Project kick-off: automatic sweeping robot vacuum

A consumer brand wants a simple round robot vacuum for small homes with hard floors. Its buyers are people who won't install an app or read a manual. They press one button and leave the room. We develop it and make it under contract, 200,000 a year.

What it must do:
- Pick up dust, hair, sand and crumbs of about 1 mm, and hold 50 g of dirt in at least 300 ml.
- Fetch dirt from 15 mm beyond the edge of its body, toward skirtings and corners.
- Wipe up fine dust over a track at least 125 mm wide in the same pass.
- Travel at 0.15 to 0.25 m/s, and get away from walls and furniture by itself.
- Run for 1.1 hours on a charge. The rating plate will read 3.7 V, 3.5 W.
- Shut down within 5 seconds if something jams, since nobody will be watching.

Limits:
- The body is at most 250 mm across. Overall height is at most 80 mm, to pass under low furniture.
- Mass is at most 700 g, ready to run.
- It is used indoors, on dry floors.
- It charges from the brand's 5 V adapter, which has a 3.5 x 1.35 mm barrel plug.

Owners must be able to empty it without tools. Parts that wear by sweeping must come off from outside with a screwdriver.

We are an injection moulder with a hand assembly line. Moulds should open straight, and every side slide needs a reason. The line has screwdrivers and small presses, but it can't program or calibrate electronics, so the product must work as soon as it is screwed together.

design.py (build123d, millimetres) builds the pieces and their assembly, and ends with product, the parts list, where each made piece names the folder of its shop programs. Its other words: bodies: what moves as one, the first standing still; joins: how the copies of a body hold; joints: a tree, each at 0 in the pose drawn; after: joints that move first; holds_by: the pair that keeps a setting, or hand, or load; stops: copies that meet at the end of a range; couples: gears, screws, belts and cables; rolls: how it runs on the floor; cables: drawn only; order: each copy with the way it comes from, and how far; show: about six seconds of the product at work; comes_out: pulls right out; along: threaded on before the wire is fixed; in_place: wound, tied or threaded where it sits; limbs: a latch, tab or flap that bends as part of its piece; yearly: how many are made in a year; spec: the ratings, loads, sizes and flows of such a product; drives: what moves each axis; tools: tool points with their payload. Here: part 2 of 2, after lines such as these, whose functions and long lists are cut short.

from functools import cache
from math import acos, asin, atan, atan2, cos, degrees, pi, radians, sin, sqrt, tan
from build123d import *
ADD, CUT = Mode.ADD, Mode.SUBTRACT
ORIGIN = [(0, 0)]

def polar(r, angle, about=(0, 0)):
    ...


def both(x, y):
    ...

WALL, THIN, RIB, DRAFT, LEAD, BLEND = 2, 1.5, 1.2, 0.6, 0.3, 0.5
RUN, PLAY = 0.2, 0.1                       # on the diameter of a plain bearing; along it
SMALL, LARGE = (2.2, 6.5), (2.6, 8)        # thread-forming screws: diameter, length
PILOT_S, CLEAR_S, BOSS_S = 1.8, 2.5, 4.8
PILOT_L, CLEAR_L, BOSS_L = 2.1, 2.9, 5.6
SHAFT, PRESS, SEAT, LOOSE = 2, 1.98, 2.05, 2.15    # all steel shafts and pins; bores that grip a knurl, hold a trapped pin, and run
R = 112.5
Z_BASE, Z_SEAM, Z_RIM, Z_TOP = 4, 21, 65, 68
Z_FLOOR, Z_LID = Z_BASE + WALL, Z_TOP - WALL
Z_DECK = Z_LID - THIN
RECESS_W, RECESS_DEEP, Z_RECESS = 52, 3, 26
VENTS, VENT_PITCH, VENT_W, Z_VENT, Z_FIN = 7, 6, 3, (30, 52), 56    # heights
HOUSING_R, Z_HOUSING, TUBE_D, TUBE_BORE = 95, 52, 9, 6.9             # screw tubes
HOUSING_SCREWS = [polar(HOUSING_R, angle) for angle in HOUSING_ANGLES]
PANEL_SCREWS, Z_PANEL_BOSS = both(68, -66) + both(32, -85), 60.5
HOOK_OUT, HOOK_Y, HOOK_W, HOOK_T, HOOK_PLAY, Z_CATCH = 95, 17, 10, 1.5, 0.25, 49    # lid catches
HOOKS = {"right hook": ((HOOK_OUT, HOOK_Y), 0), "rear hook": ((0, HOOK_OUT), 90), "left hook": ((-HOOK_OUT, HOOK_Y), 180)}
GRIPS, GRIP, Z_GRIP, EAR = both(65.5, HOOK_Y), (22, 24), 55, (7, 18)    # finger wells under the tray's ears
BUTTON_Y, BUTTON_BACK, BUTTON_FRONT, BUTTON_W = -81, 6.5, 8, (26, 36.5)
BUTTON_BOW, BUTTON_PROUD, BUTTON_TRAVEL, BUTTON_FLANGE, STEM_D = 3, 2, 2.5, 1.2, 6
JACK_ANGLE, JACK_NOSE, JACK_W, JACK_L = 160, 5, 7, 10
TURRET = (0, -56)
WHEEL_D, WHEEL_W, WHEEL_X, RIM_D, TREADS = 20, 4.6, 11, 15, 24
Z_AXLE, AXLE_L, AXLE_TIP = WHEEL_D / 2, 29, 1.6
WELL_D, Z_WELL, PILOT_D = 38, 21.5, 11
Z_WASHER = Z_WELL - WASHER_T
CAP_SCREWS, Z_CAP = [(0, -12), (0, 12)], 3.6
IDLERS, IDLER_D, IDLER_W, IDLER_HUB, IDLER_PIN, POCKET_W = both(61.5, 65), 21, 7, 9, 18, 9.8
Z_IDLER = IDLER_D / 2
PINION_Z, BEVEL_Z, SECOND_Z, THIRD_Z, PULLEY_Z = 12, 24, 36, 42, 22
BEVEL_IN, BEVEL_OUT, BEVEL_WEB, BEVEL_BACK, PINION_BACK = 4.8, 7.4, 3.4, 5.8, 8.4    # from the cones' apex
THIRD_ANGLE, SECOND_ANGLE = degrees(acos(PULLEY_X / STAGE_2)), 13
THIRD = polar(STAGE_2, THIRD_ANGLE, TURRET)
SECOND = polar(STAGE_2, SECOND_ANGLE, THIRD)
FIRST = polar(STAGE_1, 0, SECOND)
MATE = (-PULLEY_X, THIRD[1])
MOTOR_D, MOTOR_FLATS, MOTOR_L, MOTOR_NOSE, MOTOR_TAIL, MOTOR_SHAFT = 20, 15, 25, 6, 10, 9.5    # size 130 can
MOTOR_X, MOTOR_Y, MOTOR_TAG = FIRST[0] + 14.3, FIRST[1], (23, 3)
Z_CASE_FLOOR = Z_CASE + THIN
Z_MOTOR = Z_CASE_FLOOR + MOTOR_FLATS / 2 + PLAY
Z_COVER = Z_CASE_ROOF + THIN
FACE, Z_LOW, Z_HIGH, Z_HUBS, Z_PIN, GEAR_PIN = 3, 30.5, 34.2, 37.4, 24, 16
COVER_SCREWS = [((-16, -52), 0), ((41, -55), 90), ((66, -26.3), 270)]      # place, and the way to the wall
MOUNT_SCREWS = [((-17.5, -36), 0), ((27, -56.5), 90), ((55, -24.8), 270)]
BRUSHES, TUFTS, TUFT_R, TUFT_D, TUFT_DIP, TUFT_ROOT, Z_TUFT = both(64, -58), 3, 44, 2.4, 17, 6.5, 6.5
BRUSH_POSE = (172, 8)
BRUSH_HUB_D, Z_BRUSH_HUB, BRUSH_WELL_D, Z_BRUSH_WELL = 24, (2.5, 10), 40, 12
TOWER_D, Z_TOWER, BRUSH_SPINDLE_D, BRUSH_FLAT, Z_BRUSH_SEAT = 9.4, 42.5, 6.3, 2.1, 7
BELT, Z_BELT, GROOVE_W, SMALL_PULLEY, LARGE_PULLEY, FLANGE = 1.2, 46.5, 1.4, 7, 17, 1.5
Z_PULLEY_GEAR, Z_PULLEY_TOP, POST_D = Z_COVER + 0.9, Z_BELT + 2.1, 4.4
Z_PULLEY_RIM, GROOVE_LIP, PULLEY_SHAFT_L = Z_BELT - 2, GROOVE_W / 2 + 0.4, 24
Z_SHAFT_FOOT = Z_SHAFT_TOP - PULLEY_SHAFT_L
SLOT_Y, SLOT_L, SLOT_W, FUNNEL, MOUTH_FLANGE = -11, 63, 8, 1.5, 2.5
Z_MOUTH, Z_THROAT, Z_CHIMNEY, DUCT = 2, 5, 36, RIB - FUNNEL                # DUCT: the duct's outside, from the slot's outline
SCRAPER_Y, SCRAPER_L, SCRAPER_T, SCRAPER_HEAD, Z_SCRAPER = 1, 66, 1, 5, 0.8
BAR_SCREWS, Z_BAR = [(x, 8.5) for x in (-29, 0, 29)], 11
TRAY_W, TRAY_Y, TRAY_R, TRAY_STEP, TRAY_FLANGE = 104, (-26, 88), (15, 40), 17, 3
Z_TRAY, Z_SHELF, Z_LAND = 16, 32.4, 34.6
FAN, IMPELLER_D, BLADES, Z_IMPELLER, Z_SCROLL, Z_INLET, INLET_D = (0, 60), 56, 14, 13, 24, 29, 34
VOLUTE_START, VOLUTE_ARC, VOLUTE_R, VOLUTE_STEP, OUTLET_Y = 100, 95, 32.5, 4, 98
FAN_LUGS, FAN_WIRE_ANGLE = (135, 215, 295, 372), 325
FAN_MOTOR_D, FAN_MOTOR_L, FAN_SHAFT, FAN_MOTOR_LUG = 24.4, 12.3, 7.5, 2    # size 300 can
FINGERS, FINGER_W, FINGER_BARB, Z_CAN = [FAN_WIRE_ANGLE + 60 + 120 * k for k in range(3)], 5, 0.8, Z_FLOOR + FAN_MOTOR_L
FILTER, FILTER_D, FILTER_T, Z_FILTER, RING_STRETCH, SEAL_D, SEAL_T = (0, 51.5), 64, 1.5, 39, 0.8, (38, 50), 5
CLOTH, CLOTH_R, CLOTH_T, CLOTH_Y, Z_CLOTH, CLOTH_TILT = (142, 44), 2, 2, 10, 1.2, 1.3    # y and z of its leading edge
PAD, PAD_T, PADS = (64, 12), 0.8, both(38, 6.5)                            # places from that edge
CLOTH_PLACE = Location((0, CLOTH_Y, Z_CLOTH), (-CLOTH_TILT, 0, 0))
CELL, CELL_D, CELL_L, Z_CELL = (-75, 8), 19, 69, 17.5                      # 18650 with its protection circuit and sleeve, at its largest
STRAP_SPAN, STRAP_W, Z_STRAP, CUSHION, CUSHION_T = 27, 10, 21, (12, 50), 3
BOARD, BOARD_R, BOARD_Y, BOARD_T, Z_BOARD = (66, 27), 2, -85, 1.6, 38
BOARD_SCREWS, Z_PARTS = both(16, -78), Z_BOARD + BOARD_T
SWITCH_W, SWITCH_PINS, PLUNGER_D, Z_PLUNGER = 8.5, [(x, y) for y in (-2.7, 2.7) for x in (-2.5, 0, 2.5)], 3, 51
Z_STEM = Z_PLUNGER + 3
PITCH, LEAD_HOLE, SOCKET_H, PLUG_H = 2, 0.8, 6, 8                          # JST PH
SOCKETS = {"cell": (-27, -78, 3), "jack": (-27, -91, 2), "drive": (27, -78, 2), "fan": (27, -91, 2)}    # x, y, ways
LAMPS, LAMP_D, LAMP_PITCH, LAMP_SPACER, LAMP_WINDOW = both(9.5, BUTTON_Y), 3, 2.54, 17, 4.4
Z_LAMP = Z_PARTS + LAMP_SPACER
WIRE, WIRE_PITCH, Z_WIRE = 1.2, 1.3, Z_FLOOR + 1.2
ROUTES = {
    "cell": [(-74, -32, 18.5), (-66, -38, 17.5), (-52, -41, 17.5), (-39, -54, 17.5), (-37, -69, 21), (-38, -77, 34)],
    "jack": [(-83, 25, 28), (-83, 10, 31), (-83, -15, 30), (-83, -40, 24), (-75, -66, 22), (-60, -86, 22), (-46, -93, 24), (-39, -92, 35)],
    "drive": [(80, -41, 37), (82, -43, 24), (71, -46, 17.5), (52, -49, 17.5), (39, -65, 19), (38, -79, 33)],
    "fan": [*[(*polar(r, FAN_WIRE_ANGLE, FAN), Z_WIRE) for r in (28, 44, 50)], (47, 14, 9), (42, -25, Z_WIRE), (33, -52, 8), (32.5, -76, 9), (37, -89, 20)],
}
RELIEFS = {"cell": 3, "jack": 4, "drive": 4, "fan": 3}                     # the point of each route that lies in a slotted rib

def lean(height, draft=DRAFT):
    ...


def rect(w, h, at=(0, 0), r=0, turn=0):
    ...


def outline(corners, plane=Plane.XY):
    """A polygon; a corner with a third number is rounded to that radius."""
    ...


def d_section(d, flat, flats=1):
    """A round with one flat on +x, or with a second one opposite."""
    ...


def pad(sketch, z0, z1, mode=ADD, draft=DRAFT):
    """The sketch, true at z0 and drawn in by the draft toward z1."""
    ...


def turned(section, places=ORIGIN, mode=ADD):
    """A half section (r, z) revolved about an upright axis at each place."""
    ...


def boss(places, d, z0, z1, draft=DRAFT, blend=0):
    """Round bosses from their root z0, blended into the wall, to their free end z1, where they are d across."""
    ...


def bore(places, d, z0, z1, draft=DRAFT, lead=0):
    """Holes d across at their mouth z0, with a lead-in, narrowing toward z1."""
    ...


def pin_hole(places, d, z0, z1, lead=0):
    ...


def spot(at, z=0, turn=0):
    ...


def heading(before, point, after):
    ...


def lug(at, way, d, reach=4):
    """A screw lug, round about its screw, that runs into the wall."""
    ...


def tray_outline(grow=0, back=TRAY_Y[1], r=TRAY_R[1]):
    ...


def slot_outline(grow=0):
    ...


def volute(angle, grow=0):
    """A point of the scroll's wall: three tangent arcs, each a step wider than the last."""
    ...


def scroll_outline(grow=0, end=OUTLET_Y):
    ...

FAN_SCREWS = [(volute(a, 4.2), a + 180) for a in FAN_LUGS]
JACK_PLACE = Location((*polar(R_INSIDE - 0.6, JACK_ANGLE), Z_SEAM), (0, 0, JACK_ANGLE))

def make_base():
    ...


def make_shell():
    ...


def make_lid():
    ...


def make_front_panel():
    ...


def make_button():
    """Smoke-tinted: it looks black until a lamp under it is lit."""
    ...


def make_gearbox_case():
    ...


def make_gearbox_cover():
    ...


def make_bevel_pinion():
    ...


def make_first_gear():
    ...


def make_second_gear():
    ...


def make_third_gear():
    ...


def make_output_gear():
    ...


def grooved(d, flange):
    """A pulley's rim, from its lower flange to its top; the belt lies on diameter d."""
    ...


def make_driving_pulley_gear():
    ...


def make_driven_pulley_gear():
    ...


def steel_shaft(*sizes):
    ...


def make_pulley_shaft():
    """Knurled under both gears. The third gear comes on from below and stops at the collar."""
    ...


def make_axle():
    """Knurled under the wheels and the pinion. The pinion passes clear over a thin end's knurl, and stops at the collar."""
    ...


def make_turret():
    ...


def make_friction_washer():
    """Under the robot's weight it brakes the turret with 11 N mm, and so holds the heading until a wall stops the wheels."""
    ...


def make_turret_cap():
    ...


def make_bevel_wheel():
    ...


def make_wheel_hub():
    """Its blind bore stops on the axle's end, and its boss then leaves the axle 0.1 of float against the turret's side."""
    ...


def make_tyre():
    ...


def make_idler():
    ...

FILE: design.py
# ---------------------------------------------------------------- side brushes
@cache
def make_brush_spindle():
    """Pulley and spindle in one."""
    r, rim, web = BRUSH_SPINDLE_D / 2, LARGE_PULLEY / 2 - RIB, Z_PULLEY_RIM + THIN
    with BuildPart() as spindle:
        turned([(0, Z_BRUSH_SEAT), (r - 0.6, Z_BRUSH_SEAT), (r - lean(Z_TOWER - Z_BRUSH_SEAT), Z_BRUSH_SEAT + LEAD), (r, Z_TOWER + PLAY), (r + 1, Z_TOWER + PLAY), (r + 1, Z_PULLEY_RIM),
                *grooved(LARGE_PULLEY, FLANGE), (rim, Z_PULLEY_TOP), (rim - 0.1, web), (r, web), (r - 0.1, Z_PULLEY_TOP), (0, Z_PULLEY_TOP)])
        for turn in (0, 90):
            pad(rect(2 * rim + 1, RIB, turn=turn), web, Z_PULLEY_TOP, draft=0)
        pad(rect(2, BRUSH_SPINDLE_D, (BRUSH_FLAT + 1, 0)), Z_BRUSH_SEAT, Z_BRUSH_HUB[1], CUT, 0)
        bore(ORIGIN, 3.4, Z_PULLEY_TOP, Z_BRUSH_SEAT + 8.5)
        bore(ORIGIN, PILOT_S, Z_BRUSH_SEAT, Z_BRUSH_SEAT + 7, lead=LEAD)
    return spindle.part


TUFT_WAY = Vector(cos(radians(TUFT_DIP)), 0, -sin(radians(TUFT_DIP)))
TUFT_PLANE = Plane((TUFT_ROOT, 0, Z_TUFT), x_dir=(0, 1, 0), z_dir=TUFT_WAY)
TUFT_ANGLES = [360 * k / TUFTS for k in range(TUFTS)]


@cache
def make_brush_hub(drilled=True):
    r, (low, top) = BRUSH_HUB_D / 2, Z_BRUSH_HUB
    with BuildPart() as hub:
        turned([(0, low), (r - 0.2, low, 1), (r, top), (r - THIN, top), (r - THIN - 0.1, low + THIN), (0, low + THIN)])
        boss(ORIGIN, 8.2, low + THIN, top)
        for angle in TUFT_ANGLES:
            pad(rect(r - 4.2, 4.2, polar(r / 2 + 1, angle), turn=angle), low + THIN, top - 1)
        pad(d_section(BRUSH_SPINDLE_D - 0.6, BRUSH_FLAT + 0.04), top, Z_BRUSH_SEAT, CUT, 0)
        bore(ORIGIN, 5.2, low, Z_BRUSH_SEAT - THIN)
        pin_hole(ORIGIN, CLEAR_S, Z_BRUSH_SEAT, low)
        if drilled:
            for angle in TUFT_ANGLES:
                with Locations(Rot(0, 0, angle) * TUFT_PLANE.location):
                    Cylinder(TUFT_D / 2, r, align=(Align.CENTER, Align.CENTER, Align.MIN), mode=CUT)
    return hub.part


@cache
def make_tuft():
    root = 6.5
    with BuildPart() as tuft:
        with BuildSketch(TUFT_PLANE):
            Circle(TUFT_D / 2 - 0.03)
        extrude(amount=root)
        for u, v in [(0, 0)] + [polar(0.77, 19 + 60 * k) for k in range(6)]:
            start = TUFT_PLANE.from_local_coords((u, v, root - 1))
            with BuildLine() as path:
                TangentArc(start, (sqrt(TUFT_R ** 2 - (4 * u) ** 2), 4 * u, 0.72), tangent=TUFT_WAY)
            with BuildSketch(Plane(start, z_dir=TUFT_WAY)):
                Circle(0.36)
            sweep(path=path.line)
    return tuft.part


BELT_SPAN = (Vector(BRUSHES[1]) - Vector(THIRD)).length
BELT_ANGLE = degrees(asin((BRUSHES[1][1] - THIRD[1]) / BELT_SPAN))


@cache
def make_belt():
    with BuildPart() as belt:
        with BuildSketch(Plane.XY.offset(Z_BELT - BELT / 2)):
            for grow, mode in ((BELT, ADD), (0, CUT)):
                small, large = SMALL_PULLEY / 2 + grow, LARGE_PULLEY / 2 + grow
                wrap = 90 + degrees(asin((large - small) / BELT_SPAN))
                with BuildLine():
                    a = ThreePointArc(*(polar(small, t) for t in (wrap, 180, -wrap)))
                    b = ThreePointArc(*(polar(large, t, (BELT_SPAN, 0)) for t in (-wrap, 0, wrap)))
                    Line(a @ 1, b @ 0)
                    Line(b @ 1, a @ 0)
                make_face(mode=mode)
        extrude(amount=BELT)
    return belt.part


# ---------------------------------------------------------------- air path
@cache
def make_inlet_mouth():
    """The slot funnels into a duct of 60 x 5, in which 1.8 L/s rise at 6 m/s."""
    flange = Z_FLOOR + RIB
    with BuildPart() as mouth:
        pad(slot_outline(RIB + MOUTH_FLANGE), Z_FLOOR, flange, draft=0)
        pad(slot_outline(RIB), Z_FLOOR, Z_MOUTH)
        pad(slot_outline(DUCT + 0.1), flange, Z_CHIMNEY)
        pad(slot_outline(), Z_MOUTH, Z_THROAT, CUT, degrees(atan(FUNNEL / (Z_THROAT - Z_MOUTH))))
        pad(slot_outline(-FUNNEL), Z_THROAT, Z_CHIMNEY, CUT)
    return mouth.part


SCRAPER_SECTION = [*both(SCRAPER_T / 2, Z_SCRAPER), (SCRAPER_T / 2, Z_FLOOR), (SCRAPER_HEAD / 2, Z_FLOOR), (SCRAPER_HEAD / 2, Z_FLOOR + RIB),
                   (-SCRAPER_HEAD / 2, Z_FLOOR + RIB), (-SCRAPER_HEAD / 2, Z_FLOOR), (-SCRAPER_T / 2, Z_FLOOR)]


def make_scraper():
    """It ends clear of the floor: it stops crumbs and turns the air toward the slot, but carries no weight."""
    with BuildPart() as scraper:
        extrude(outline(SCRAPER_SECTION, Plane.YZ), SCRAPER_L / 2, both=True)
    return scraper.part


@cache
def make_clamp_bar():
    """An upturned channel: one leg bears on the mouth's flange, one on the scraper's head, one on the floor."""
    front, back, length = SLOT_Y + SLOT_W / 2 + RIB + 0.6, BAR_SCREWS[0][1] + 5.2, SCRAPER_L + 2
    with BuildPart() as bar:
        pad(rect(length, back - front, (0, (front + back) / 2), 1), Z_BAR, Z_BAR + THIN, draft=0)
        for y, z in ((front + RIB / 2, Z_FLOOR + RIB), (SCRAPER_Y, Z_FLOOR + RIB - 0.15), (back - RIB / 2, Z_FLOOR)):
            pad(rect(length - 2, RIB, (0, y)), Z_BAR, z)
        pin_hole(BAR_SCREWS, CLEAR_S, Z_BAR, Z_BAR + THIN)
    return bar.part


def tray_body(wall):
    """The tray's outside (0) or its room: deep round the chimney, shallow over the fan."""
    with BuildPart() as body:
        pad(tray_outline(-wall), Z_DECK, Z_TRAY + wall)
        fillet(body.faces().sort_by(Axis.Z)[0].edges(), 2.5 - wall)
        pad(rect(2 * TRAY_W, 100, (0, TRAY_STEP - wall + 50)), Z_TRAY, Z_SHELF + wall, CUT)
    return body.part


@cache
def make_dust_tray():
    with BuildPart() as tray:
        add(tray_body(0))
        pad(tray_outline(TRAY_FLANGE), Z_DECK, Z_LID, draft=0)
        pad(rect(TRAY_W + 2 * (TRAY_FLANGE + EAR[0]), EAR[1], (0, HOOK_Y), 4), Z_DECK, Z_LID, draft=0)
        add(tray_body(THIN), mode=CUT)
        pad(tray_outline(-THIN), Z_DECK, Z_LID, CUT, 0)
        # Chimney: its funnel finds the mouth and slips over it, and its height keeps the dirt from falling back
        pad(slot_outline(DUCT + RUN + THIN), Z_TRAY + THIN, Z_CHIMNEY)
        pad(slot_outline(DUCT + RUN), Z_TRAY, Z_CHIMNEY, CUT)
        pad(slot_outline(DUCT + RUN + 1), Z_TRAY, Z_TRAY + RIB, CUT, 45)
        # Filter collar, its floor a stiff land over the fan seal; the ribs under the felt all lead to the fan's opening
        boss([FILTER], FILTER_D, Z_SHELF + THIN, Z_FILTER)
        bore([FILTER], FILTER_D - 2 * THIN, Z_FILTER, Z_LAND)
        bore([FAN], SEAL_D[0], Z_SHELF, Z_LAND)
        with BuildPart():
            for turn in (30, 90, 150):
                pad(rect(2 * FILTER_D, THIN, FAN, turn=turn), Z_LAND, Z_FILTER)
            with Locations((*FILTER, Z_LAND)):
                Cylinder((FILTER_D - THIN) / 2, FILTER_D, mode=Mode.INTERSECT)
    return tray.part


def make_filter():
    """Open polyester felt that passes 1 m/s at 200 Pa; its 2500 mm2 take 145 Pa of the fan's 240."""
    with BuildPart() as disc:
        with BuildSketch():
            Circle(FILTER_D / 2 - PLAY)
        extrude(amount=FILTER_T)
    return disc.part


@cache
def make_filter_ring():
    """A soft ring, stretched over the tray's collar; its rim squeezes the felt's edge."""
    r, low, seat = (FILTER_D - RING_STRETCH) / 2, Z_SHELF + THIN, Z_FILTER + FILTER_T - 0.3
    with BuildPart() as ring:
        turned([(r + 0.7, low), (r + WALL + 0.2, low), (r + WALL, seat + THIN), (r - 2, seat + THIN), (r - 2.1, seat), (r, seat), (r + 0.1, low + 1)])
    return ring.part


def make_fan_seal():
    """Soft open-cell polyurethane, drawn free. The tray squeezes it by a third, at 3 kPa: 2.5 N."""
    with BuildPart() as seal:
        with BuildSketch():
            Circle(SEAL_D[1] / 2)
            Circle(SEAL_D[0] / 2, mode=CUT)
        extrude(amount=SEAL_T)
    return seal.part


@cache
def make_fan_cover():
    r, land, foot, under = INLET_D / 2, SEAL_D[1] / 2, IMPELLER_D / 2 + 1, Z_INLET - THIN
    with BuildPart() as cover:
        pad(scroll_outline(THIN + 0.2), Z_SCROLL, Z_SCROLL + THIN, draft=0)
        for at, way in FAN_SCREWS:
            pad(lug(at, way, BOSS_L + 0.6), Z_SCROLL, Z_SCROLL + THIN, draft=0)
        pin_hole([at for at, _ in FAN_SCREWS], CLEAR_L, Z_SCROLL, Z_SCROLL + THIN)
        # Cone up to the inlet and the seal's land
        turned([(0, Z_SCROLL + THIN), (foot + 0.5, Z_SCROLL + THIN), (land + 0.3, Z_INLET), (0, Z_INLET)], [FAN])
        turned([(0, Z_SCROLL), (foot, Z_SCROLL), (land - 0.2, under), (r, under), (r, Z_INLET), (0, Z_INLET)], [FAN], CUT)
        # Swirl grille
        with BuildSketch(Plane.XY.offset(under).shift_origin((*FAN, under))):
            Circle(r + 1)
            Circle(r, mode=CUT)
            Circle(4)
            for k in range(8):
                with BuildLine(mode=Mode.PRIVATE) as spoke:
                    ThreePointArc(*(polar(rho, 45 * k + a) for rho, a in ((3, 0), (10, 24), (r + 0.3, 40))))
                SlotArc(spoke.wire(), RIB)
        extrude(amount=THIN)
        # Lip that locates it in the scroll
        with BuildPart():
            pad(scroll_outline(-RUN, OUTLET_Y - 3), Z_SCROLL, Z_SCROLL - THIN, draft=0)
            pad(scroll_outline(-RUN - 1, OUTLET_Y), Z_SCROLL, Z_SCROLL - THIN, CUT, 0)
        # Tongue that closes the leads' slit above them
        pad(rect(THIN - 0.2, 3.2, polar(FAN_WIRE_R, FAN_WIRE_ANGLE, FAN), turn=FAN_WIRE_ANGLE), Z_SCROLL, Z_FLOOR + 4)
    return cover.part


FAN_WIRE_R = (Vector(volute(FAN_WIRE_ANGLE - 3, THIN / 2)) - Vector(FAN)).length
HAT_R, Z_HAT, Z_BLADES = FAN_MOTOR_D / 2 + 3, Z_CAN + 3, Z_INLET - THIN - 1


@cache
def make_impeller():
    r, hat, disc = IMPELLER_D / 2, HAT_R, Z_IMPELLER + RIB
    with BuildPart() as impeller:
        # Backward-curved blades, their tops following the cover's cone
        for k in range(BLADES):
            with BuildSketch() as blade:
                with BuildLine(mode=Mode.PRIVATE) as camber:
                    ThreePointArc(*(polar(rho, 360 * k / BLADES - a) for rho, a in ((18.5, 0), (23, 13), (r - 1, 25))))
                SlotArc(camber.wire(), RIB + 0.1)
            pad(blade.sketch, disc, Z_BLADES, draft=1)
        turned([(SEAL_D[1] / 2 - 0.5, Z_BLADES), (r + 0.5, Z_SCROLL - 1), (r + 0.5, Z_INLET), (SEAL_D[1] / 2 - 0.5, Z_INLET)], mode=CUT)
        # Back disc, hat over the motor, hub
        turned([(0, Z_HAT), (hat - 0.3, Z_HAT, 1), (hat, Z_IMPELLER), (r, Z_IMPELLER), (r, disc), (hat + RIB, disc), (hat + RIB - 0.3, Z_HAT + RIB, 2.2),
                (2.6, Z_HAT + RIB), (2.4, Z_BLADES), (0, Z_BLADES)])
        pin_hole(ORIGIN, PRESS, Z_HAT, Z_BLADES, LEAD)
        bore(ORIGIN, SHAFT + 0.5, Z_BLADES, Z_BLADES - 1)
    return impeller.part


def make_cloth():
    """Held along its leading edge, clear of the floor. Its tail sags onto the floor by its own weight and is free to rise 1.8, so it never carries the robot."""
    with BuildPart() as cloth:
        extrude(rect(*CLOTH, r=CLOTH_R), CLOTH_T)
    return cloth.part


def make_pad():
    with BuildPart() as tape:
        extrude(rect(*PAD), PAD_T)
    return tape.part


# ---------------------------------------------------------------- electrics
@cache
def make_cell_strap():
    r, ear = CELL_D / 2, STRAP_SPAN / 2 + 3.5
    with BuildPart() as strap:
        with BuildSketch(Plane.XZ):
            with Locations((0, Z_CELL)):
                Circle(r + THIN)
            with Locations((0, Z_STRAP + THIN / 2)):
                Rectangle(2 * ear, THIN)
            with Locations((0, Z_CELL)):
                Circle(r, mode=CUT)
        extrude(amount=STRAP_W, both=True)
        pad(rect(2 * ear, STRAP_W, r=2), Z_STRAP, Z_CELL + CELL_D, Mode.INTERSECT)
        pin_hole(both(STRAP_SPAN / 2, 0), CLEAR_L, Z_STRAP, Z_STRAP + THIN)
    return strap.part


def make_cell_cushion():
    """It holds a pack of 18.5 to 19 up against the strap; the largest squeezes it by a third."""
    with BuildPart() as cushion:
        extrude(rect(*CUSHION, r=CLOTH_R), CUSHION_T)
    return cushion.part


def ways(x, y, n):
    return [(x, y + PITCH * (k - (n - 1) / 2)) for k in range(n)]


LAMP_LEGS = both(LAMP_PITCH / 2, 0)


@cache
def make_board():
    leads = [p for s in SOCKETS.values() for p in ways(*s)] + [(x, y + BUTTON_Y) for x, y in SWITCH_PINS]
    leads += [(x + dx, y) for x, y in LAMPS for dx, _ in LAMP_LEGS]
    with BuildPart() as board:
        extrude(rect(*BOARD, (0, BOARD_Y), BOARD_R), BOARD_T)
        pin_hole(BOARD_SCREWS, CLEAR_L, 0, BOARD_T)
        pin_hole(leads, LEAD_HOLE, 0, BOARD_T)
    return board.part


def make_socket(n):
    """JST B2B-PH-K or B3B-PH-K, with its key slot."""
    w = PITCH * (n - 1) + 3.9
    with BuildPart() as socket:
        extrude(rect(4.5, w, (0.55, 0)), SOCKET_H)
        pad(rect(3.5, w - 1, (0.55, 0)), SOCKET_H, 1.2, CUT, 0)
        pad(rect(2, 1.2, (-1.5, 0)), SOCKET_H, 2, CUT, 0)
        boss(ways(0, 0, n), 0.6, 0, -3.2, 0)
    return socket.part


def make_plug(n):
    """JST PHR-2 or PHR-3."""
    w = PITCH * (n - 1) + 3.9
    with BuildPart() as plug:
        pad(rect(3.54, w - 0.96, (0.55, 0)), 1.2, SOCKET_H, draft=0)
        pad(rect(1, 1, (-1.2, 0)), 2.2, SOCKET_H, draft=0)
        pad(rect(4.5, w, (0.55, 0)), SOCKET_H, PLUG_H, draft=0)
    return plug.part


def make_switch():
    with BuildPart() as switch:
        extrude(rect(SWITCH_W, SWITCH_W), SWITCH_W)
        pin_hole(ORIGIN, 5.1, SWITCH_W, Z_PLUNGER - Z_PARTS - 6 - BUTTON_TRAVEL)
        boss(SWITCH_PINS, 0.6, 0, -3.2, 0)
    return switch.part


def make_plunger():
    with BuildPart() as plunger:
        turned([(0, -6), (2.5, -6), (2.5, 0), (PLUNGER_D / 2, 0), (PLUNGER_D / 2 - 0.04, Z_STEM - Z_PLUNGER), (0, Z_STEM - Z_PLUNGER)])
    return plunger.part


JACK_TAGS = [(-JACK_L - 2.5, y, 1) for y in (-WIRE, WIRE)]


def make_jack():
    """Socket for a 3.5 x 1.35 barrel plug; its mouth looks along +x."""
    with BuildPart() as jack:
        Box(JACK_L, JACK_W - PLAY, JACK_W, align=(Align.MAX, Align.CENTER, Align.CENTER))
        with BuildSketch(Plane.YZ):
            Circle(JACK_NOSE / 2)
        extrude(amount=2.5)
        with BuildSketch(Plane.YZ.offset(2.5)):
            Circle(3.7 / 2)
            Circle(1.3 / 2, mode=CUT)
        extrude(amount=-9.5, mode=CUT)
        with Locations(*JACK_TAGS):
            Box(3, 0.4, 1.6, align=(Align.MIN, Align.CENTER, Align.CENTER))
    return jack.part


def make_lamp():
    with BuildPart() as lamp:
        turned([(0, 0), (1.9, 0), (1.9, 1), (LAMP_D / 2, 1), (LAMP_D / 2, 5.16, 1.45), (0, 5.16)])
        with Locations(*LAMP_LEGS):
            Box(0.5, 0.5, LAMP_SPACER + 3, align=(Align.CENTER, Align.CENTER, Align.MAX))
    return lamp.part


def make_lamp_spacer():
    with BuildPart() as spacer:
        boss(ORIGIN, 4.5, 0, LAMP_SPACER, 0)
        pin_hole(LAMP_LEGS, LEAD_HOLE, 0, LAMP_SPACER)
    return spacer.part


def make_cell():
    with BuildPart() as cell:
        turned([(0, 0), (CELL_D / 2, 0, 0.8), (CELL_D / 2, CELL_L, 0.8), (0, CELL_L)])
    return cell.part


def make_drive_motor():
    """The can, its front face at the origin and its shaft along -x; two solder tags stand on the end cap."""
    with BuildPart() as can:
        with BuildSketch(Plane.YZ):
            Circle(MOTOR_D / 2)
            Rectangle(MOTOR_D, MOTOR_FLATS, mode=Mode.INTERSECT)
        extrude(amount=MOTOR_L)
        for d, length in ((MOTOR_NOSE, -1.6), (MOTOR_TAIL, MOTOR_L + 2)):
            with BuildSketch(Plane.YZ):
                Circle(d / 2)
            extrude(amount=length)
        with Locations(*[(MOTOR_TAG[0], y, MOTOR_FLATS / 2) for y in (-MOTOR_TAG[1], MOTOR_TAG[1])]):
            Box(0.4, 1.6, 3, align=(Align.CENTER, Align.CENTER, Align.MIN))
        with BuildSketch(Plane.YZ.offset(-1.6)):
            Circle(SHAFT / 2 + 0.02)
        extrude(amount=MOTOR_L + 1.6, mode=CUT)
    return can.part


def make_fan_motor():
    """The lug from which its leads come lies in the socket's slit, and keeps the can from turning."""
    with BuildPart() as can:
        turned([(0, 0), (FAN_MOTOR_D / 2, 0, 0.4), (FAN_MOTOR_D / 2, FAN_MOTOR_L, 0.4), (3.1, FAN_MOTOR_L), (3.1, FAN_MOTOR_L + 1.4), (0, FAN_MOTOR_L + 1.4)])
        extrude(rect(2 * FAN_MOTOR_LUG, 3, (FAN_MOTOR_D / 2, 0)), 2.5)
        pin_hole(ORIGIN, SHAFT + 0.04, FAN_MOTOR_L + 1.4, 1)
    return can.part


# ---------------------------------------------------------------- standard parts
def make_screw(d, length, washer=0):
    """Pan-head thread-forming screw with a cross recess."""
    head, high = 1.9 * d, 0.83 * d
    rim = [(washer / 2, 0), (washer / 2, 0.5), (head / 2, 0.5)] if washer else [(head / 2, 0)]
    with BuildPart() as screw:
        turned([(0, -length), (0.1 * d, -length), (d / 2, 0.8 * d - length), (d / 2, 0), *rim, (head / 2, 0.58 * high), (head / 3, high), (0, high)])
        for turn in (0, 90):
            pad(rect(d, d / 5, turn=turn), high, high / 2, CUT, 0)
    return screw.part


# ---------------------------------------------------------------- assembly
def meshed(turn, teeth, way, mate_teeth):
    """The turn of a wheel that lies in direction way from another, with a gap to the other's tooth."""
    return way + 180 - (180 - (way - turn) * teeth) / mate_teeth


THIRD_TURN = meshed(0, THIRD_Z, THIRD_ANGLE, PINION_Z)
SECOND_TURN = meshed(THIRD_TURN, THIRD_Z, SECOND_ANGLE, PINION_Z)
FIRST_TURN = meshed(SECOND_TURN, SECOND_Z, 0, PINION_Z)
HALF_TOOTH = 180 / PINION_Z


def from_below(at, z):
    return Location((*at, z), (180, 0, 0))


def along_x(at, z, side=1):
    return Location((*at, z), (0, 90 * side, 0))


if __name__ == "__main__":
    small, large = make_screw(*SMALL), make_screw(*LARGE)
    pinion, gear_pin, idler_pin, tape = make_bevel_pinion(), steel_shaft(GEAR_PIN), steel_shaft(IDLER_PIN), make_pad()
    socket, plug, lamp = make_socket(2), make_plug(2), make_lamp()
    wheels = [along_x((side * WHEEL_X, TURRET[1]), Z_AXLE, side) for side in (-1, 1)]
    brushes = [spot(at, 0, turn) for at, turn in zip(BRUSHES, BRUSH_POSE)]
    two_way = [spot(s[:2], Z_PARTS) for s in SOCKETS.values() if s[2] == 2]
    assembly = Compound(children=[
        Pos() * make_base(),  # Base-1
        Pos() * make_shell(),  # Shell-1
        Pos() * make_lid(),  # Lid-1
        Pos() * make_front_panel(),  # Front panel-1
        Pos() * make_button(),  # Button-1
        *[from_below(at, Z_HOUSING - WALL) * large for at in HOUSING_SCREWS],  # Housing screw
        *[from_below(at, Z_PANEL_BOSS - THIN) * small for at in PANEL_SCREWS],  # Panel screw
        Pos() * make_gearbox_case(),  # Gearbox case-1
        Pos() * make_gearbox_cover(),  # Gearbox cover-1
        *[spot(at, Z_MOTOR + THIN) * small for at, _ in COVER_SCREWS],  # Gearbox screw
        *[spot(at, Z_CASE_FLOOR) * large for at, _ in MOUNT_SCREWS],  # Mounting screw
        Pos(MOTOR_X, MOTOR_Y, Z_MOTOR) * make_drive_motor(),  # Drive motor-1
        along_x((MOTOR_X + MOTOR_L - 1, MOTOR_Y), Z_MOTOR, -1) * steel_shaft(MOTOR_L - 1 + MOTOR_SHAFT),  # Drive rotor-1
        along_x(FIRST, Z_MOTOR) * Rot(0, 0, FIRST_TURN * BEVEL_Z / PINION_Z + HALF_TOOTH) * pinion,  # Bevel pinion-1
        *[spot(at, Z_PIN) * gear_pin for at in (FIRST, SECOND)],  # Gear pin
        spot(FIRST, 0, FIRST_TURN) * make_first_gear(),  # First gear-1
        spot(SECOND, 0, SECOND_TURN) * make_second_gear(),  # Second gear-1
        spot(THIRD, 0, THIRD_TURN) * make_third_gear(),  # Third gear-1
        spot(TURRET) * make_output_gear(),  # Output gear-1
        spot(THIRD, Z_SHAFT_FOOT) * make_pulley_shaft(),  # Pulley shaft-1
        spot(THIRD) * make_driving_pulley_gear(),  # Driving pulley gear-1
        spot(MATE, 0, meshed(0, PULLEY_Z, 180, PULLEY_Z)) * make_driven_pulley_gear(),  # Driven pulley gear-1
        spot(MATE, Z_PULLEY_TOP + RUN) * make_screw(*SMALL, washer=6.4),  # Pulley screw-1
        spot(TURRET) * make_turret(),  # Turret-1
        spot(TURRET, Z_WASHER) * make_friction_washer(),  # Friction washer-1
        spot(TURRET) * make_turret_cap(),  # Turret cap-1
        *[spot(TURRET) * from_below(at, Z_AXLE - THIN) * small for at in CAP_SCREWS],  # Cap screw
        spot(TURRET) * make_bevel_wheel(),  # Bevel wheel-1
        from_below(TURRET, Z_AXLE + BEVEL_WEB) * small,  # Bevel screw-1
        along_x((-AXLE_L / 2, TURRET[1]), Z_AXLE) * make_axle(),  # Axle-1
        along_x(TURRET, Z_AXLE, -1) * Rot(0, 0, HALF_TOOTH) * pinion,  # Bevel pinion-2
        *[place * make_wheel_hub() for place in wheels],  # Wheel hub
        *[place * make_tyre() for place in wheels],  # Tyre
        *[along_x(at, Z_IDLER) * make_idler() for at in IDLERS],  # Idler
        *[along_x((x - IDLER_PIN / 2, y), Z_IDLER) * idler_pin for x, y in IDLERS],  # Idler pin
        *[place * make_brush_spindle() for place in brushes],  # Brush spindle
        *[place * make_brush_hub() for place in brushes],  # Brush hub
        *[place * Rot(0, 0, angle) * make_tuft() for place in brushes for angle in TUFT_ANGLES],  # Tuft
        *[from_below(at, Z_BRUSH_SEAT - THIN) * small for at in BRUSHES],  # Brush screw
        *[place * make_belt() for place in (spot(MATE, 0, 180 - BELT_ANGLE), spot(THIRD, 0, BELT_ANGLE))],  # Belt
        Pos() * make_inlet_mouth(),  # Inlet mouth-1
        Pos(0, SCRAPER_Y) * make_scraper(),  # Scraper-1
        Pos() * make_clamp_bar(),  # Clamp bar-1
        *[spot(at, Z_BAR + THIN) * small for at in BAR_SCREWS],  # Bar screw
        spot(FAN, Z_FLOOR, FAN_WIRE_ANGLE) * make_fan_motor(),  # Fan motor-1
        spot(FAN, Z_FLOOR + 1.1) * steel_shaft(FAN_MOTOR_L + FAN_SHAFT - 1.1),  # Fan rotor-1
        spot(FAN) * make_impeller(),  # Impeller-1
        Pos() * make_fan_cover(),  # Fan cover-1
        *[spot(at, Z_SCROLL + THIN) * large for at, _ in FAN_SCREWS],  # Fan screw
        spot(FAN, Z_INLET) * make_fan_seal(),  # Fan seal-1
        Pos() * make_dust_tray(),  # Dust tray-1
        spot(FILTER, Z_FILTER) * make_filter(),  # Filter-1
        spot(FILTER) * make_filter_ring(),  # Filter ring-1
        *[CLOTH_PLACE * spot(at, CLOTH_T + PAD_T) * tape for at in PADS],  # Hook pad
        *[CLOTH_PLACE * spot(at, CLOTH_T) * tape for at in PADS],  # Loop pad
        CLOTH_PLACE * Pos(0, CLOTH[1] / 2) * make_cloth(),  # Cloth-1
        Location((CELL[0], CELL[1] - CELL_L / 2, Z_CELL), (-90, 0, 0)) * make_cell(),  # Cell-1
        spot(CELL, Z_FLOOR) * make_cell_cushion(),  # Cell cushion-1
        spot(CELL) * make_cell_strap(),  # Cell strap-1
        *[spot(CELL) * spot(at, Z_STRAP + THIN) * large for at in both(STRAP_SPAN / 2, 0)],  # Strap screw
        Pos(0, 0, Z_BOARD) * make_board(),  # Board-1
        *[spot(at, Z_PARTS) * large for at in BOARD_SCREWS],  # Board screw
        Pos(0, BUTTON_Y, Z_PARTS) * make_switch(),  # Start switch-1
        Pos(0, BUTTON_Y, Z_PLUNGER) * make_plunger(),  # Switch plunger-1
        spot(SOCKETS["cell"][:2], Z_PARTS) * make_socket(3),  # Cell socket-1
        spot(SOCKETS["cell"][:2], Z_PARTS) * make_plug(3),  # Cell plug-1
        *[place * socket for place in two_way],  # Socket
        *[place * plug for place in two_way],  # Plug
        JACK_PLACE * make_jack(),  # Charging jack-1
        spot(LAMPS[0], Z_LAMP) * lamp,  # Charge lamp-1
        spot(LAMPS[1], Z_LAMP) * lamp,  # Run lamp-1
        *[spot(at, Z_PARTS) * make_lamp_spacer() for at in LAMPS],  # Lamp spacer
    ])


# ---------------------------------------------------------------- product
UP, DOWN, X = [0, 0, 1], [0, 0, -1], [1, 0, 0]
GLOSS, SATIN, BLACK, WHITE = "#1c1c20 plastic", "#36353a plastic", "black plastic", "white plastic"
ABS, POM, NYLON, STEEL = "ABS", "acetal (POM)", "PA6", "cold-heading steel C10C"
MADE = {
    "Base": (ABS, GLOSS), "Shell": (ABS, GLOSS), "Lid": (ABS, SATIN), "Front panel": (ABS, SATIN), "Button": ("PC", GLOSS),
    "Gearbox case": (ABS, BLACK), "Gearbox cover": (ABS, BLACK), "Bevel pinion": (NYLON, WHITE), "First gear": (POM, WHITE),
    "Second gear": (NYLON, WHITE), "Third gear": (POM, WHITE), "Output gear": (NYLON, WHITE), "Pulley shaft": (STEEL, "nickel"),
    "Driving pulley gear": (NYLON, WHITE), "Driven pulley gear": (POM, WHITE), "Turret": (POM, BLACK), "Turret cap": (POM, BLACK),
    "Bevel wheel": (POM, WHITE), "Axle": (STEEL, "nickel"), "Wheel hub": ("PP", BLACK), "Tyre": ("TPE", "black rubber"),
    "Idler": (POM, BLACK), "Brush spindle": (POM, BLACK), "Brush hub": (ABS, BLACK), "Inlet mouth": (ABS, "light grey plastic"),
    "Scraper": ("TPE", "light grey rubber"), "Clamp bar": (ABS, BLACK), "Impeller": ("PP", "#d8dadf plastic"), "Fan cover": (ABS, BLACK),
    "Fan seal": ("foam", "dark grey foam"), "Dust tray": (ABS, BLACK), "Filter": ("felt", "light grey felt"), "Filter ring": ("TPE", "black rubber"),
    "Cloth": ("felt", "white felt"), "Cell strap": (ABS, BLACK), "Cell cushion": ("foam", "dark grey foam"), "Friction washer": ("cork", "cork"),
    "Board": ("FR4", "#c9b458 plastic"),
}
DRIVE_MOTOR = "brushed DC motor, size 130, 3.7 V 1.5 W, 7500 rpm, knurled shaft"
FAN_MOTOR = "brushed DC motor, size 300, 3.7 V 2 W, 10000 rpm, knurled shaft"
SWITCH = "latching push switch 8.5 x 8.5, two poles, 30 V 0.3 A, stroke 2.5, locks at 1.5, with return spring"

TAPE = "low-profile hook-and-loop pad 64 x 12, 1.6 mated, hook side self-adhesive, loop side to sew on"


def bought(name, material, finish, grams, **more):
    return {"bought": name, "material": material, "finish": finish, "grams": grams, **more}


def copies(name, n, first=1):
    return [f"{name}-{k}" for k in range(first, first + n)]


def hinge(name, at, z, axis=UP, on="frame"):
    return {"name": name, "type": "hinge", "on": on, "moves": name, "at": [*at, z], "axis": axis}


def geared(follows, drive, ratio, follower, driver):
    return {"follows": follows, "drive": drive, "ratio": ratio, "between": [follower, driver]}


def put(what, way=None, travel=30):
    return {"put": [what] if isinstance(what, str) else what, **({"from": way, "travel": travel} if way else {})}


def group(name, *steps):
    return {"group": name, "steps": list(steps)}


def leads(socket, colours, starts, leaving):
    """Wires side by side from their terminals along their route, one above the other in the slotted rib, then over in a bow and down into their plug."""
    x, y, n = SOCKETS[socket]
    out, top, bow = (1 if x > 0 else -1), Z_PARTS + PLUG_H, 5.5
    wires = []
    for k, (colour, start, end) in enumerate(zip(colours, starts, ways(x, y, n))):
        points = [Vector(p) for p in (start, *ROUTES[socket], (x + 2 * out * bow, y, top))]
        through = [["frame", list(start), list(leaving)]]
        for i, p in enumerate(points[1:-1]):
            way = heading(*points[i:i + 3])
            aside = Vector(UP) if i == RELIEFS[socket] else Vector(-way.Y, way.X, 0).normalized()
            through.append(["frame", list(p + aside * WIRE_PITCH * (k - (n - 1) / 2)), list(way)])
        through += [["frame", [x + 2 * out * bow, end[1], top], UP], ["frame", [x + out * bow, end[1], top + bow], [-out, 0, 0]], ["frame", [*end, top], DOWN]]
        wires.append({"d": WIRE, "finish": f"{colour} plastic", "through": through})
    return wires


FAN_PLACE, HOOK_BEND = spot(FAN, Z_WIRE, FAN_WIRE_ANGLE), 4.5
TAIL_Y, TAIL_LIFT = PAD[1] + 1, 3

product = {
    "name": "Sweeping robot vacuum",
    "yearly": 200000,
    "pieces": {
        **{name: {"folder": name.lower().replace(" ", "_"), "material": material, "finish": finish} for name, (material, finish) in MADE.items()},
        **{f"{name} screw": {"bought": "TAPPING 2.6x8"} for name in ("Housing", "Mounting", "Fan", "Strap", "Board")},
        **{f"{name} screw": {"bought": "TAPPING 2.2x6.5"} for name in ("Panel", "Gearbox", "Cap", "Bevel", "Brush", "Bar")},
        "Pulley screw": bought("washer-head thread-forming screw 2.2 x 6.5", "steel", "zinc steel", 0.4,
                               threads=[{"male": True, "d": SMALL[0], "pitch": -1, "from": [0, 0, 0], "to": [0, 0, -SMALL[1]]}]),
        "Gear pin": {"bought": f"ISO2338 {SHAFT}x{GEAR_PIN}"},
        "Idler pin": {"bought": f"ISO2338 {SHAFT}x{IDLER_PIN}"},
        "Drive motor": bought(DRIVE_MOTOR, "steel", "zinc steel", 16.2),
        "Drive rotor": bought(DRIVE_MOTOR, "steel", "steel", 0.8),
        "Fan motor": bought(FAN_MOTOR, "steel", "zinc steel", 21.5),
        "Fan rotor": bought(FAN_MOTOR, "steel", "steel", 0.5),
        "Belt": bought("square rubber drive belt 1.2 x 1.2, 147 round", "rubber", "white rubber", 0.3),
        "Tuft": bought("nylon bristle tuft, 60 filaments of 0.2", "PA6", BLACK, 0.1),
        "Hook pad": bought(TAPE, "fabric", "white fabric", 0.3),
        "Loop pad": bought(TAPE, "fabric", "white fabric", 0.3),
        "Cell": bought("protected lithium-ion pack 18650, 3.7 V 1200 mAh, 19 x 69 at most, with protection circuit, thermistor and leads", "steel", "blue plastic", 38),
        "Start switch": bought(SWITCH, "PA6", "grey plastic", 0.8),
        "Switch plunger": bought(SWITCH, POM, WHITE, 0.2),
        "Cell socket": bought("JST B3B-PH-K socket, 2 A", "PA6", WHITE, 0.2),
        "Cell plug": bought("JST PHR-3 plug, 2 A", "PA6", WHITE, 0.2),
        "Socket": bought("JST B2B-PH-K socket, 2 A", "PA6", WHITE, 0.15),
        "Plug": bought("JST PHR-2 plug, 2 A", "PA6", WHITE, 0.15),
        "Charging jack": bought("DC jack 3.5 x 1.35, 5 V 1 A", "PA6", BLACK, 1),
        "Charge lamp": bought("red LED, 3 mm, with 25 mm legs", "PC", "red plastic", 0.15),
        "Run lamp": bought("blue LED, 3 mm, with 25 mm legs", "PC", "blue plastic", 0.15),
        "Lamp spacer": bought("nylon LED spacer 4.5 x 17", "PA6", WHITE, 0.3),
    },
    "bodies": {
        "frame": ["Base-1"],
        "turret": ["Turret-1", "Turret cap-1", *copies("Cap screw", 2)],
        "axle": ["Axle-1", "Bevel pinion-2", *copies("Wheel hub", 2), *copies("Tyre", 2)],
        "output gear": ["Output gear-1", "Bevel wheel-1", "Bevel screw-1"],
        "third gear": ["Third gear-1", "Pulley shaft-1", "Driving pulley gear-1"],
        "second gear": ["Second gear-1"],
        "first gear": ["First gear-1"],
        "drive rotor": ["Drive rotor-1", "Bevel pinion-1"],
        "pulley gear": ["Driven pulley gear-1"],
        "left brush": ["Brush spindle-1", "Brush hub-1", "Brush screw-1", *copies("Tuft", TUFTS)],
        "right brush": ["Brush spindle-2", "Brush hub-2", "Brush screw-2", *copies("Tuft", TUFTS, TUFTS + 1)],
        "fan": ["Fan rotor-1", "Impeller-1"],
        "left idler": ["Idler-1"],
        "right idler": ["Idler-2"],
        "button": ["Button-1", "Switch plunger-1"],
        "lid": ["Lid-1"],
        "tray": ["Dust tray-1", "Filter-1", "Filter ring-1"],
    },
    "joins": [
        ["Bevel pinion-1", "Drive rotor-1", "press"], ["Impeller-1", "Fan rotor-1", "press"], ["Fan motor-1", "Base-1", "snap"],
        ["Third gear-1", "Pulley shaft-1", "press"], ["Driving pulley gear-1", "Pulley shaft-1", "press"], ["Bevel pinion-2", "Axle-1", "press"],
        ["Filter ring-1", "Dust tray-1", "press"], ["Button-1", "Switch plunger-1", "rests"],
        ["Fan seal-1", "Fan cover-1", "glue"], ["Cell cushion-1", "Base-1", "glue"],       # both self-adhesive
        *[[part, "Board-1", "solder"] for part in ("Start switch-1", "Charge lamp-1", "Run lamp-1", "Cell socket-1", *copies("Socket", 3))],
        # The plugs hold by their sockets' friction lock, and pull out by hand
        ["Cell plug-1", "Cell socket-1", "press"], *[[f"Plug-{k}", f"Socket-{k}", "press"] for k in (1, 2, 3)],
        *[join for k in (1, 2) for join in (
            [f"Wheel hub-{k}", "Axle-1", "press"], [f"Tyre-{k}", f"Wheel hub-{k}", "overmould"],
            [f"Idler pin-{k}", "Base-1", "snap"], [f"Hook pad-{k}", "Base-1", "glue"], [f"Loop pad-{k}", "Cloth-1", "sew"])],
        *[[f"Tuft-{k + 1}", f"Brush hub-{k // TUFTS + 1}", "glue"] for k in range(2 * TUFTS)],
    ],
    # The turret is a differential, and turns on the output gear's spindle. While the friction washer and the tyres' grip hold it straight,
    # the spindle turns in it and the bevel pair drives the axle; when a wall stops the wheels, the spindle carries the turret round to a new heading.
    "joints": [
        hinge("output gear", TURRET, Z_LOW), hinge("turret", TURRET, Z_WELL, on="output gear"), hinge("axle", TURRET, Z_AXLE, X, on="turret"),
        hinge("third gear", THIRD, Z_HIGH), hinge("second gear", SECOND, Z_LOW), hinge("first gear", FIRST, Z_LOW),
        hinge("drive rotor", (MOTOR_X, MOTOR_Y), Z_MOTOR, X), hinge("pulley gear", MATE, Z_BELT),
        hinge("left brush", BRUSHES[0], Z_TOWER - 10), hinge("right brush", BRUSHES[1], Z_TOWER - 10), hinge("fan", FAN, Z_IMPELLER),
        hinge("left idler", IDLERS[0], Z_IDLER, X), hinge("right idler", IDLERS[1], Z_IDLER, X),
        {"name": "button", "type": "slide", "on": "frame", "moves": "button", "at": [0, BUTTON_Y, Z_DECK], "axis": DOWN, "range": [0, BUTTON_TRAVEL],
         "holds_by": ["Start switch-1", "Switch plunger-1"]},
        # Shut, the hooks hold the lid, and a hand only once it is off. Their own ramps bend them as it is prised up at a side notch
        {"name": "lid", "type": "slide", "on": "frame", "moves": "lid", "at": [0, HOOK_Y, Z_LID], "axis": UP, "range": [0, 80], "comes_out": True, "holds_by": "hand",
         "after": {name: HOOK_BEND for name in HOOKS}},
        {"name": "tray", "type": "slide", "on": "frame", "moves": "tray", "at": [0, TRAY_STEP, Z_DECK], "axis": UP, "range": [0, 55], "comes_out": True, "holds_by": "hand", "after": {"lid": 80}},
    ],
    "limbs": [*[{"name": name, "of": "Lid-1", "at": [*polar(-HOOK_T / 2, way, (x, y)), Z_LID], "axis": [*polar(1, way + 90), 0], "range": [0, HOOK_BEND],
                 "box": [[x - 6, y - 6, Z_CATCH - 6], [x + 6, y + 6, Z_LID - 0.5]]} for name, ((x, y), way) in HOOKS.items()],
              {"name": "cloth tail", "of": "Cloth-1", "at": list((CLOTH_PLACE * Pos(0, TAIL_Y, CLOTH_T)).position), "axis": X, "range": [0, TAIL_LIFT],
               "box": [[-CLOTH[0], TAIL_Y - CLOTH[1] / 2, -1], [CLOTH[0], CLOTH[1], CLOTH_T + 1]]}],
    "stops": [{"joint": "button", "at": 0, "between": ["Button-1", "Front panel-1"]}, {"joint": "button", "at": BUTTON_TRAVEL, "between": ["Button-1", "Shell-1"]},
              {"joint": "lid", "at": 0, "between": ["Lid-1", "Shell-1"]}, {"joint": "tray", "at": 0, "between": ["Dust tray-1", "Shell-1"]}],
    "couples": [
        geared("axle", "turret", -BEVEL_Z / PINION_Z, "Bevel pinion-2", "Bevel wheel-1"),
        geared("third gear", "output gear", -THIRD_Z / PINION_Z, "Third gear-1", "Output gear-1"),
        geared("second gear", "third gear", -THIRD_Z / PINION_Z, "Second gear-1", "Third gear-1"),
        geared("first gear", "second gear", -SECOND_Z / PINION_Z, "First gear-1", "Second gear-1"),
        geared("drive rotor", "first gear", BEVEL_Z / PINION_Z, "Bevel pinion-1", "First gear-1"),
        geared("pulley gear", "third gear", -1, "Driven pulley gear-1", "Driving pulley gear-1"),
        {"follows": "left brush", "drive": "pulley gear", "between": ["Brush spindle-1", "Driven pulley gear-1"], "belt": "Belt-1"},
        {"follows": "right brush", "drive": "third gear", "between": ["Brush spindle-2", "Driving pulley gear-1"], "belt": "Belt-2"},
    ],
    # The drive motor gives 1 mN m at 7500 rpm: 73.5:1 to the output gear, 36.75:1 to the axle (0.21 m/s), 46.6:1 to the brushes.
    # The output gear's rating is what the gears' losses and the brushes leave.
    "drives": [
        {"joint": "output gear", "by": ["Drive motor-1", "Drive rotor-1"], "rated": 0.035, "peak": 0.12, "speed": 612},
        {"joint": "fan", "by": ["Fan motor-1", "Fan rotor-1"], "rated": 0.0012, "peak": 0.004, "speed": 60000},
    ],
    "tools": [{"on": "Dust tray-1", "at": [0, TRAY_STEP / 2, Z_TRAY + THIN], "payload_kg": 0.05}],
    "rolls": {"along": [0, -1, 0], "wheels": [["axle", "Tyre-1", "Tyre-2"], ["left idler", "Idler-1"], ["right idler", "Idler-2"]], "driven_by": "axle"},
    # Supply: cell, 3.7 V, 0.95 A running and 2.8 A for a moment at the start, through the pack's own protection, the cell plug and a 2 A fuse.
    #   Start switch: on the board; it gates transistor Q1, which feeds both motors and the run lamp, and so is also the stop.
    #   Cut-out: Q1 turns off, and stays off until the button is pressed anew, when a motor stalls (within 2 s, from 1.2 A),
    #     when the cell falls to 2.9 V, and when the charger is plugged in.
    #   Drive motor, 0.4 A: red and black leads to the drive plug.   Fan motor, 0.55 A: yellow and green leads to the fan plug.
    #   Cell thermistor: white lead, through the cell plug to the charger.   Lamps: their own legs, soldered in the board.
    "cables": [
        *leads("cell", ("red", "black", "white"), [(CELL[0] + k * WIRE_PITCH, CELL[1] - CELL_L / 2, Z_CELL + 1) for k in (-1, 0, 1)], (0, -1, 0)),
        *leads("jack", ("red", "black"), [tuple((JACK_PLACE * Pos(tag)).position) for tag in JACK_TAGS[::-1]], (*polar(-1, JACK_ANGLE), 0)),
        *leads("drive", ("red", "black"), [(MOTOR_X + MOTOR_TAG[0], MOTOR_Y + y, Z_COVER + 1.2) for y in (-MOTOR_TAG[1], MOTOR_TAG[1])], X),
        *leads("fan", ("yellow", "green"), [tuple((FAN_PLACE * Pos(FAN_MOTOR_D / 2 + FAN_MOTOR_LUG, k * WIRE_PITCH / 2)).position) for k in (-1, 1)],
               (*polar(1, FAN_WIRE_ANGLE), 0)),
    ],
    "order": [
        put("Base-1"),
        group("third gear", put("Pulley shaft-1"), put("Third gear-1", DOWN)),
        group("drive motor", put(["Drive motor-1", "Drive rotor-1"]), put("Bevel pinion-1", [-1, 0, 0], 10)),
        group("gearbox", put("Gearbox case-1"), put(copies("Gear pin", 2), UP), put("First gear-1", UP), put("Second gear-1", UP), put("Output gear-1", UP),
              put("@third gear", UP), put("@drive motor", UP), put("Gearbox cover-1", UP), put(copies("Gearbox screw", 3), UP),
              put("Driving pulley gear-1", UP), put("Driven pulley gear-1", UP), put("Pulley screw-1", UP)),
        put("@gearbox", UP, 50), put(copies("Mounting screw", 3), UP, 40),
        # Flats carry the torque of bevel wheel and brushes; their screws only keep them on, and lock in the threads that they form
        put("Friction washer-1", DOWN), put("Turret-1", DOWN), put("Bevel wheel-1", DOWN), put("Bevel screw-1", DOWN),
        group("left wheel", put("Wheel hub-1"), {"put": ["Tyre-1"], "in_place": "poured"}),
        group("right wheel", put("Wheel hub-2"), {"put": ["Tyre-2"], "in_place": "poured"}),
        group("axle", put("Axle-1"), put("Bevel pinion-2", [-1, 0, 0], 15), put("@left wheel", [-1, 0, 0], 10), put("@right wheel", X, 10)),
        put("@axle", DOWN), put("Turret cap-1", DOWN), put(copies("Cap screw", 2), DOWN),
        *[step for k in (1, 2) for step in (group(f"idler {k}", put(f"Idler pin-{k}"), put(f"Idler-{k}", X, 20)), put(f"@idler {k}", DOWN))],
        put("Inlet mouth-1", UP, 55), put("Scraper-1", UP, 55), put("Clamp bar-1", UP, 55), put(copies("Bar screw", 3), UP, 55),
        put(copies("Brush spindle", 2), UP, 50),
        {"put": copies("Belt", 2), "in_place": "wound"},       # endless, and stretched 7% over the pulleys' flanges
        group("fan", put(["Fan motor-1", "Fan rotor-1"]), put("Impeller-1", UP)),
        put("@fan", UP, 50), put("Fan cover-1", UP, 50), put(copies("Fan screw", 4), UP, 40), put("Fan seal-1", UP),
        put("Charging jack-1", UP, 40),
        put("Cell cushion-1", UP, 50), put("Cell-1", UP, 50), put("Cell strap-1", UP, 40), put(copies("Strap screw", 2), UP, 40),
        group("board", put("Board-1"), put(["Start switch-1", "Switch plunger-1"], UP), put(["Cell socket-1", *copies("Socket", 3)], UP),
              put(copies("Lamp spacer", 2), UP), put(["Charge lamp-1", "Run lamp-1"], UP)),
        put("@board", UP, 45), put(copies("Board screw", 2), UP), put(copies("Plug", 3), UP), put("Cell plug-1", UP),
        group("top", put("Shell-1"), put("Button-1", UP), put("Front panel-1", UP), put(copies("Panel screw", 4), DOWN, 50)),
        put("@top", UP, 50), put(copies("Housing screw", 6), DOWN, 60),
        *[step for k in (0, 1) for step in (
            group(f"brush {k + 1}", put(f"Brush hub-{k + 1}"),
                  *[put(f"Tuft-{TUFTS * k + n + 1}", list(TUFT_WAY.rotate(Axis.Z, BRUSH_POSE[k] + angle)), 10) for n, angle in enumerate(TUFT_ANGLES)]),
            put(f"@brush {k + 1}", DOWN))],
        put(copies("Brush screw", 2), DOWN),
        group("tray", put("Dust tray-1"), put("Filter-1", UP, 40), put("Filter ring-1", UP, 40)),
        put("@tray", UP, 60), put("Lid-1", UP),
        # The pads come mated; the hook side sticks to the base as the cloth is first pressed on
        group("cloth", put("Cloth-1"), *[put([f"Loop pad-{k}", f"Hook pad-{k}"], UP) for k in (1, 2)]), put("@cloth", DOWN),
    ],
    "show": [
        {"move": {"button": BUTTON_TRAVEL}, "seconds": 0.4},
        {"move": {"button": 1.5}, "light": True, "seconds": 0.3},
        {"move": {"output gear": 720, "turret": -720, "fan": 7200}, "seconds": 2.4, "steady": True},
        {"move": {"output gear": 1080, "fan": 10800}, "seconds": 1.2, "steady": True},
        {"move": {"output gear": 1620, "turret": -1260, "fan": 16200}, "seconds": 1.8, "steady": True},
    ],
    "spec": {
        "size": [2 * R, None, Z_TOP + BUTTON_PROUD],
        "grams": 530,
        "volts": 3.7, "watts": 3.5, "run_hours": 1.1,
        "flows": [{"of": "air", "bar": 0.005, "in": [0, SLOT_Y, Z_MOUTH + 2], "out": [0, R - RECESS_DEEP - WALL / 2, sum(Z_VENT) / 2], "bore": 2.5}],
    },
}
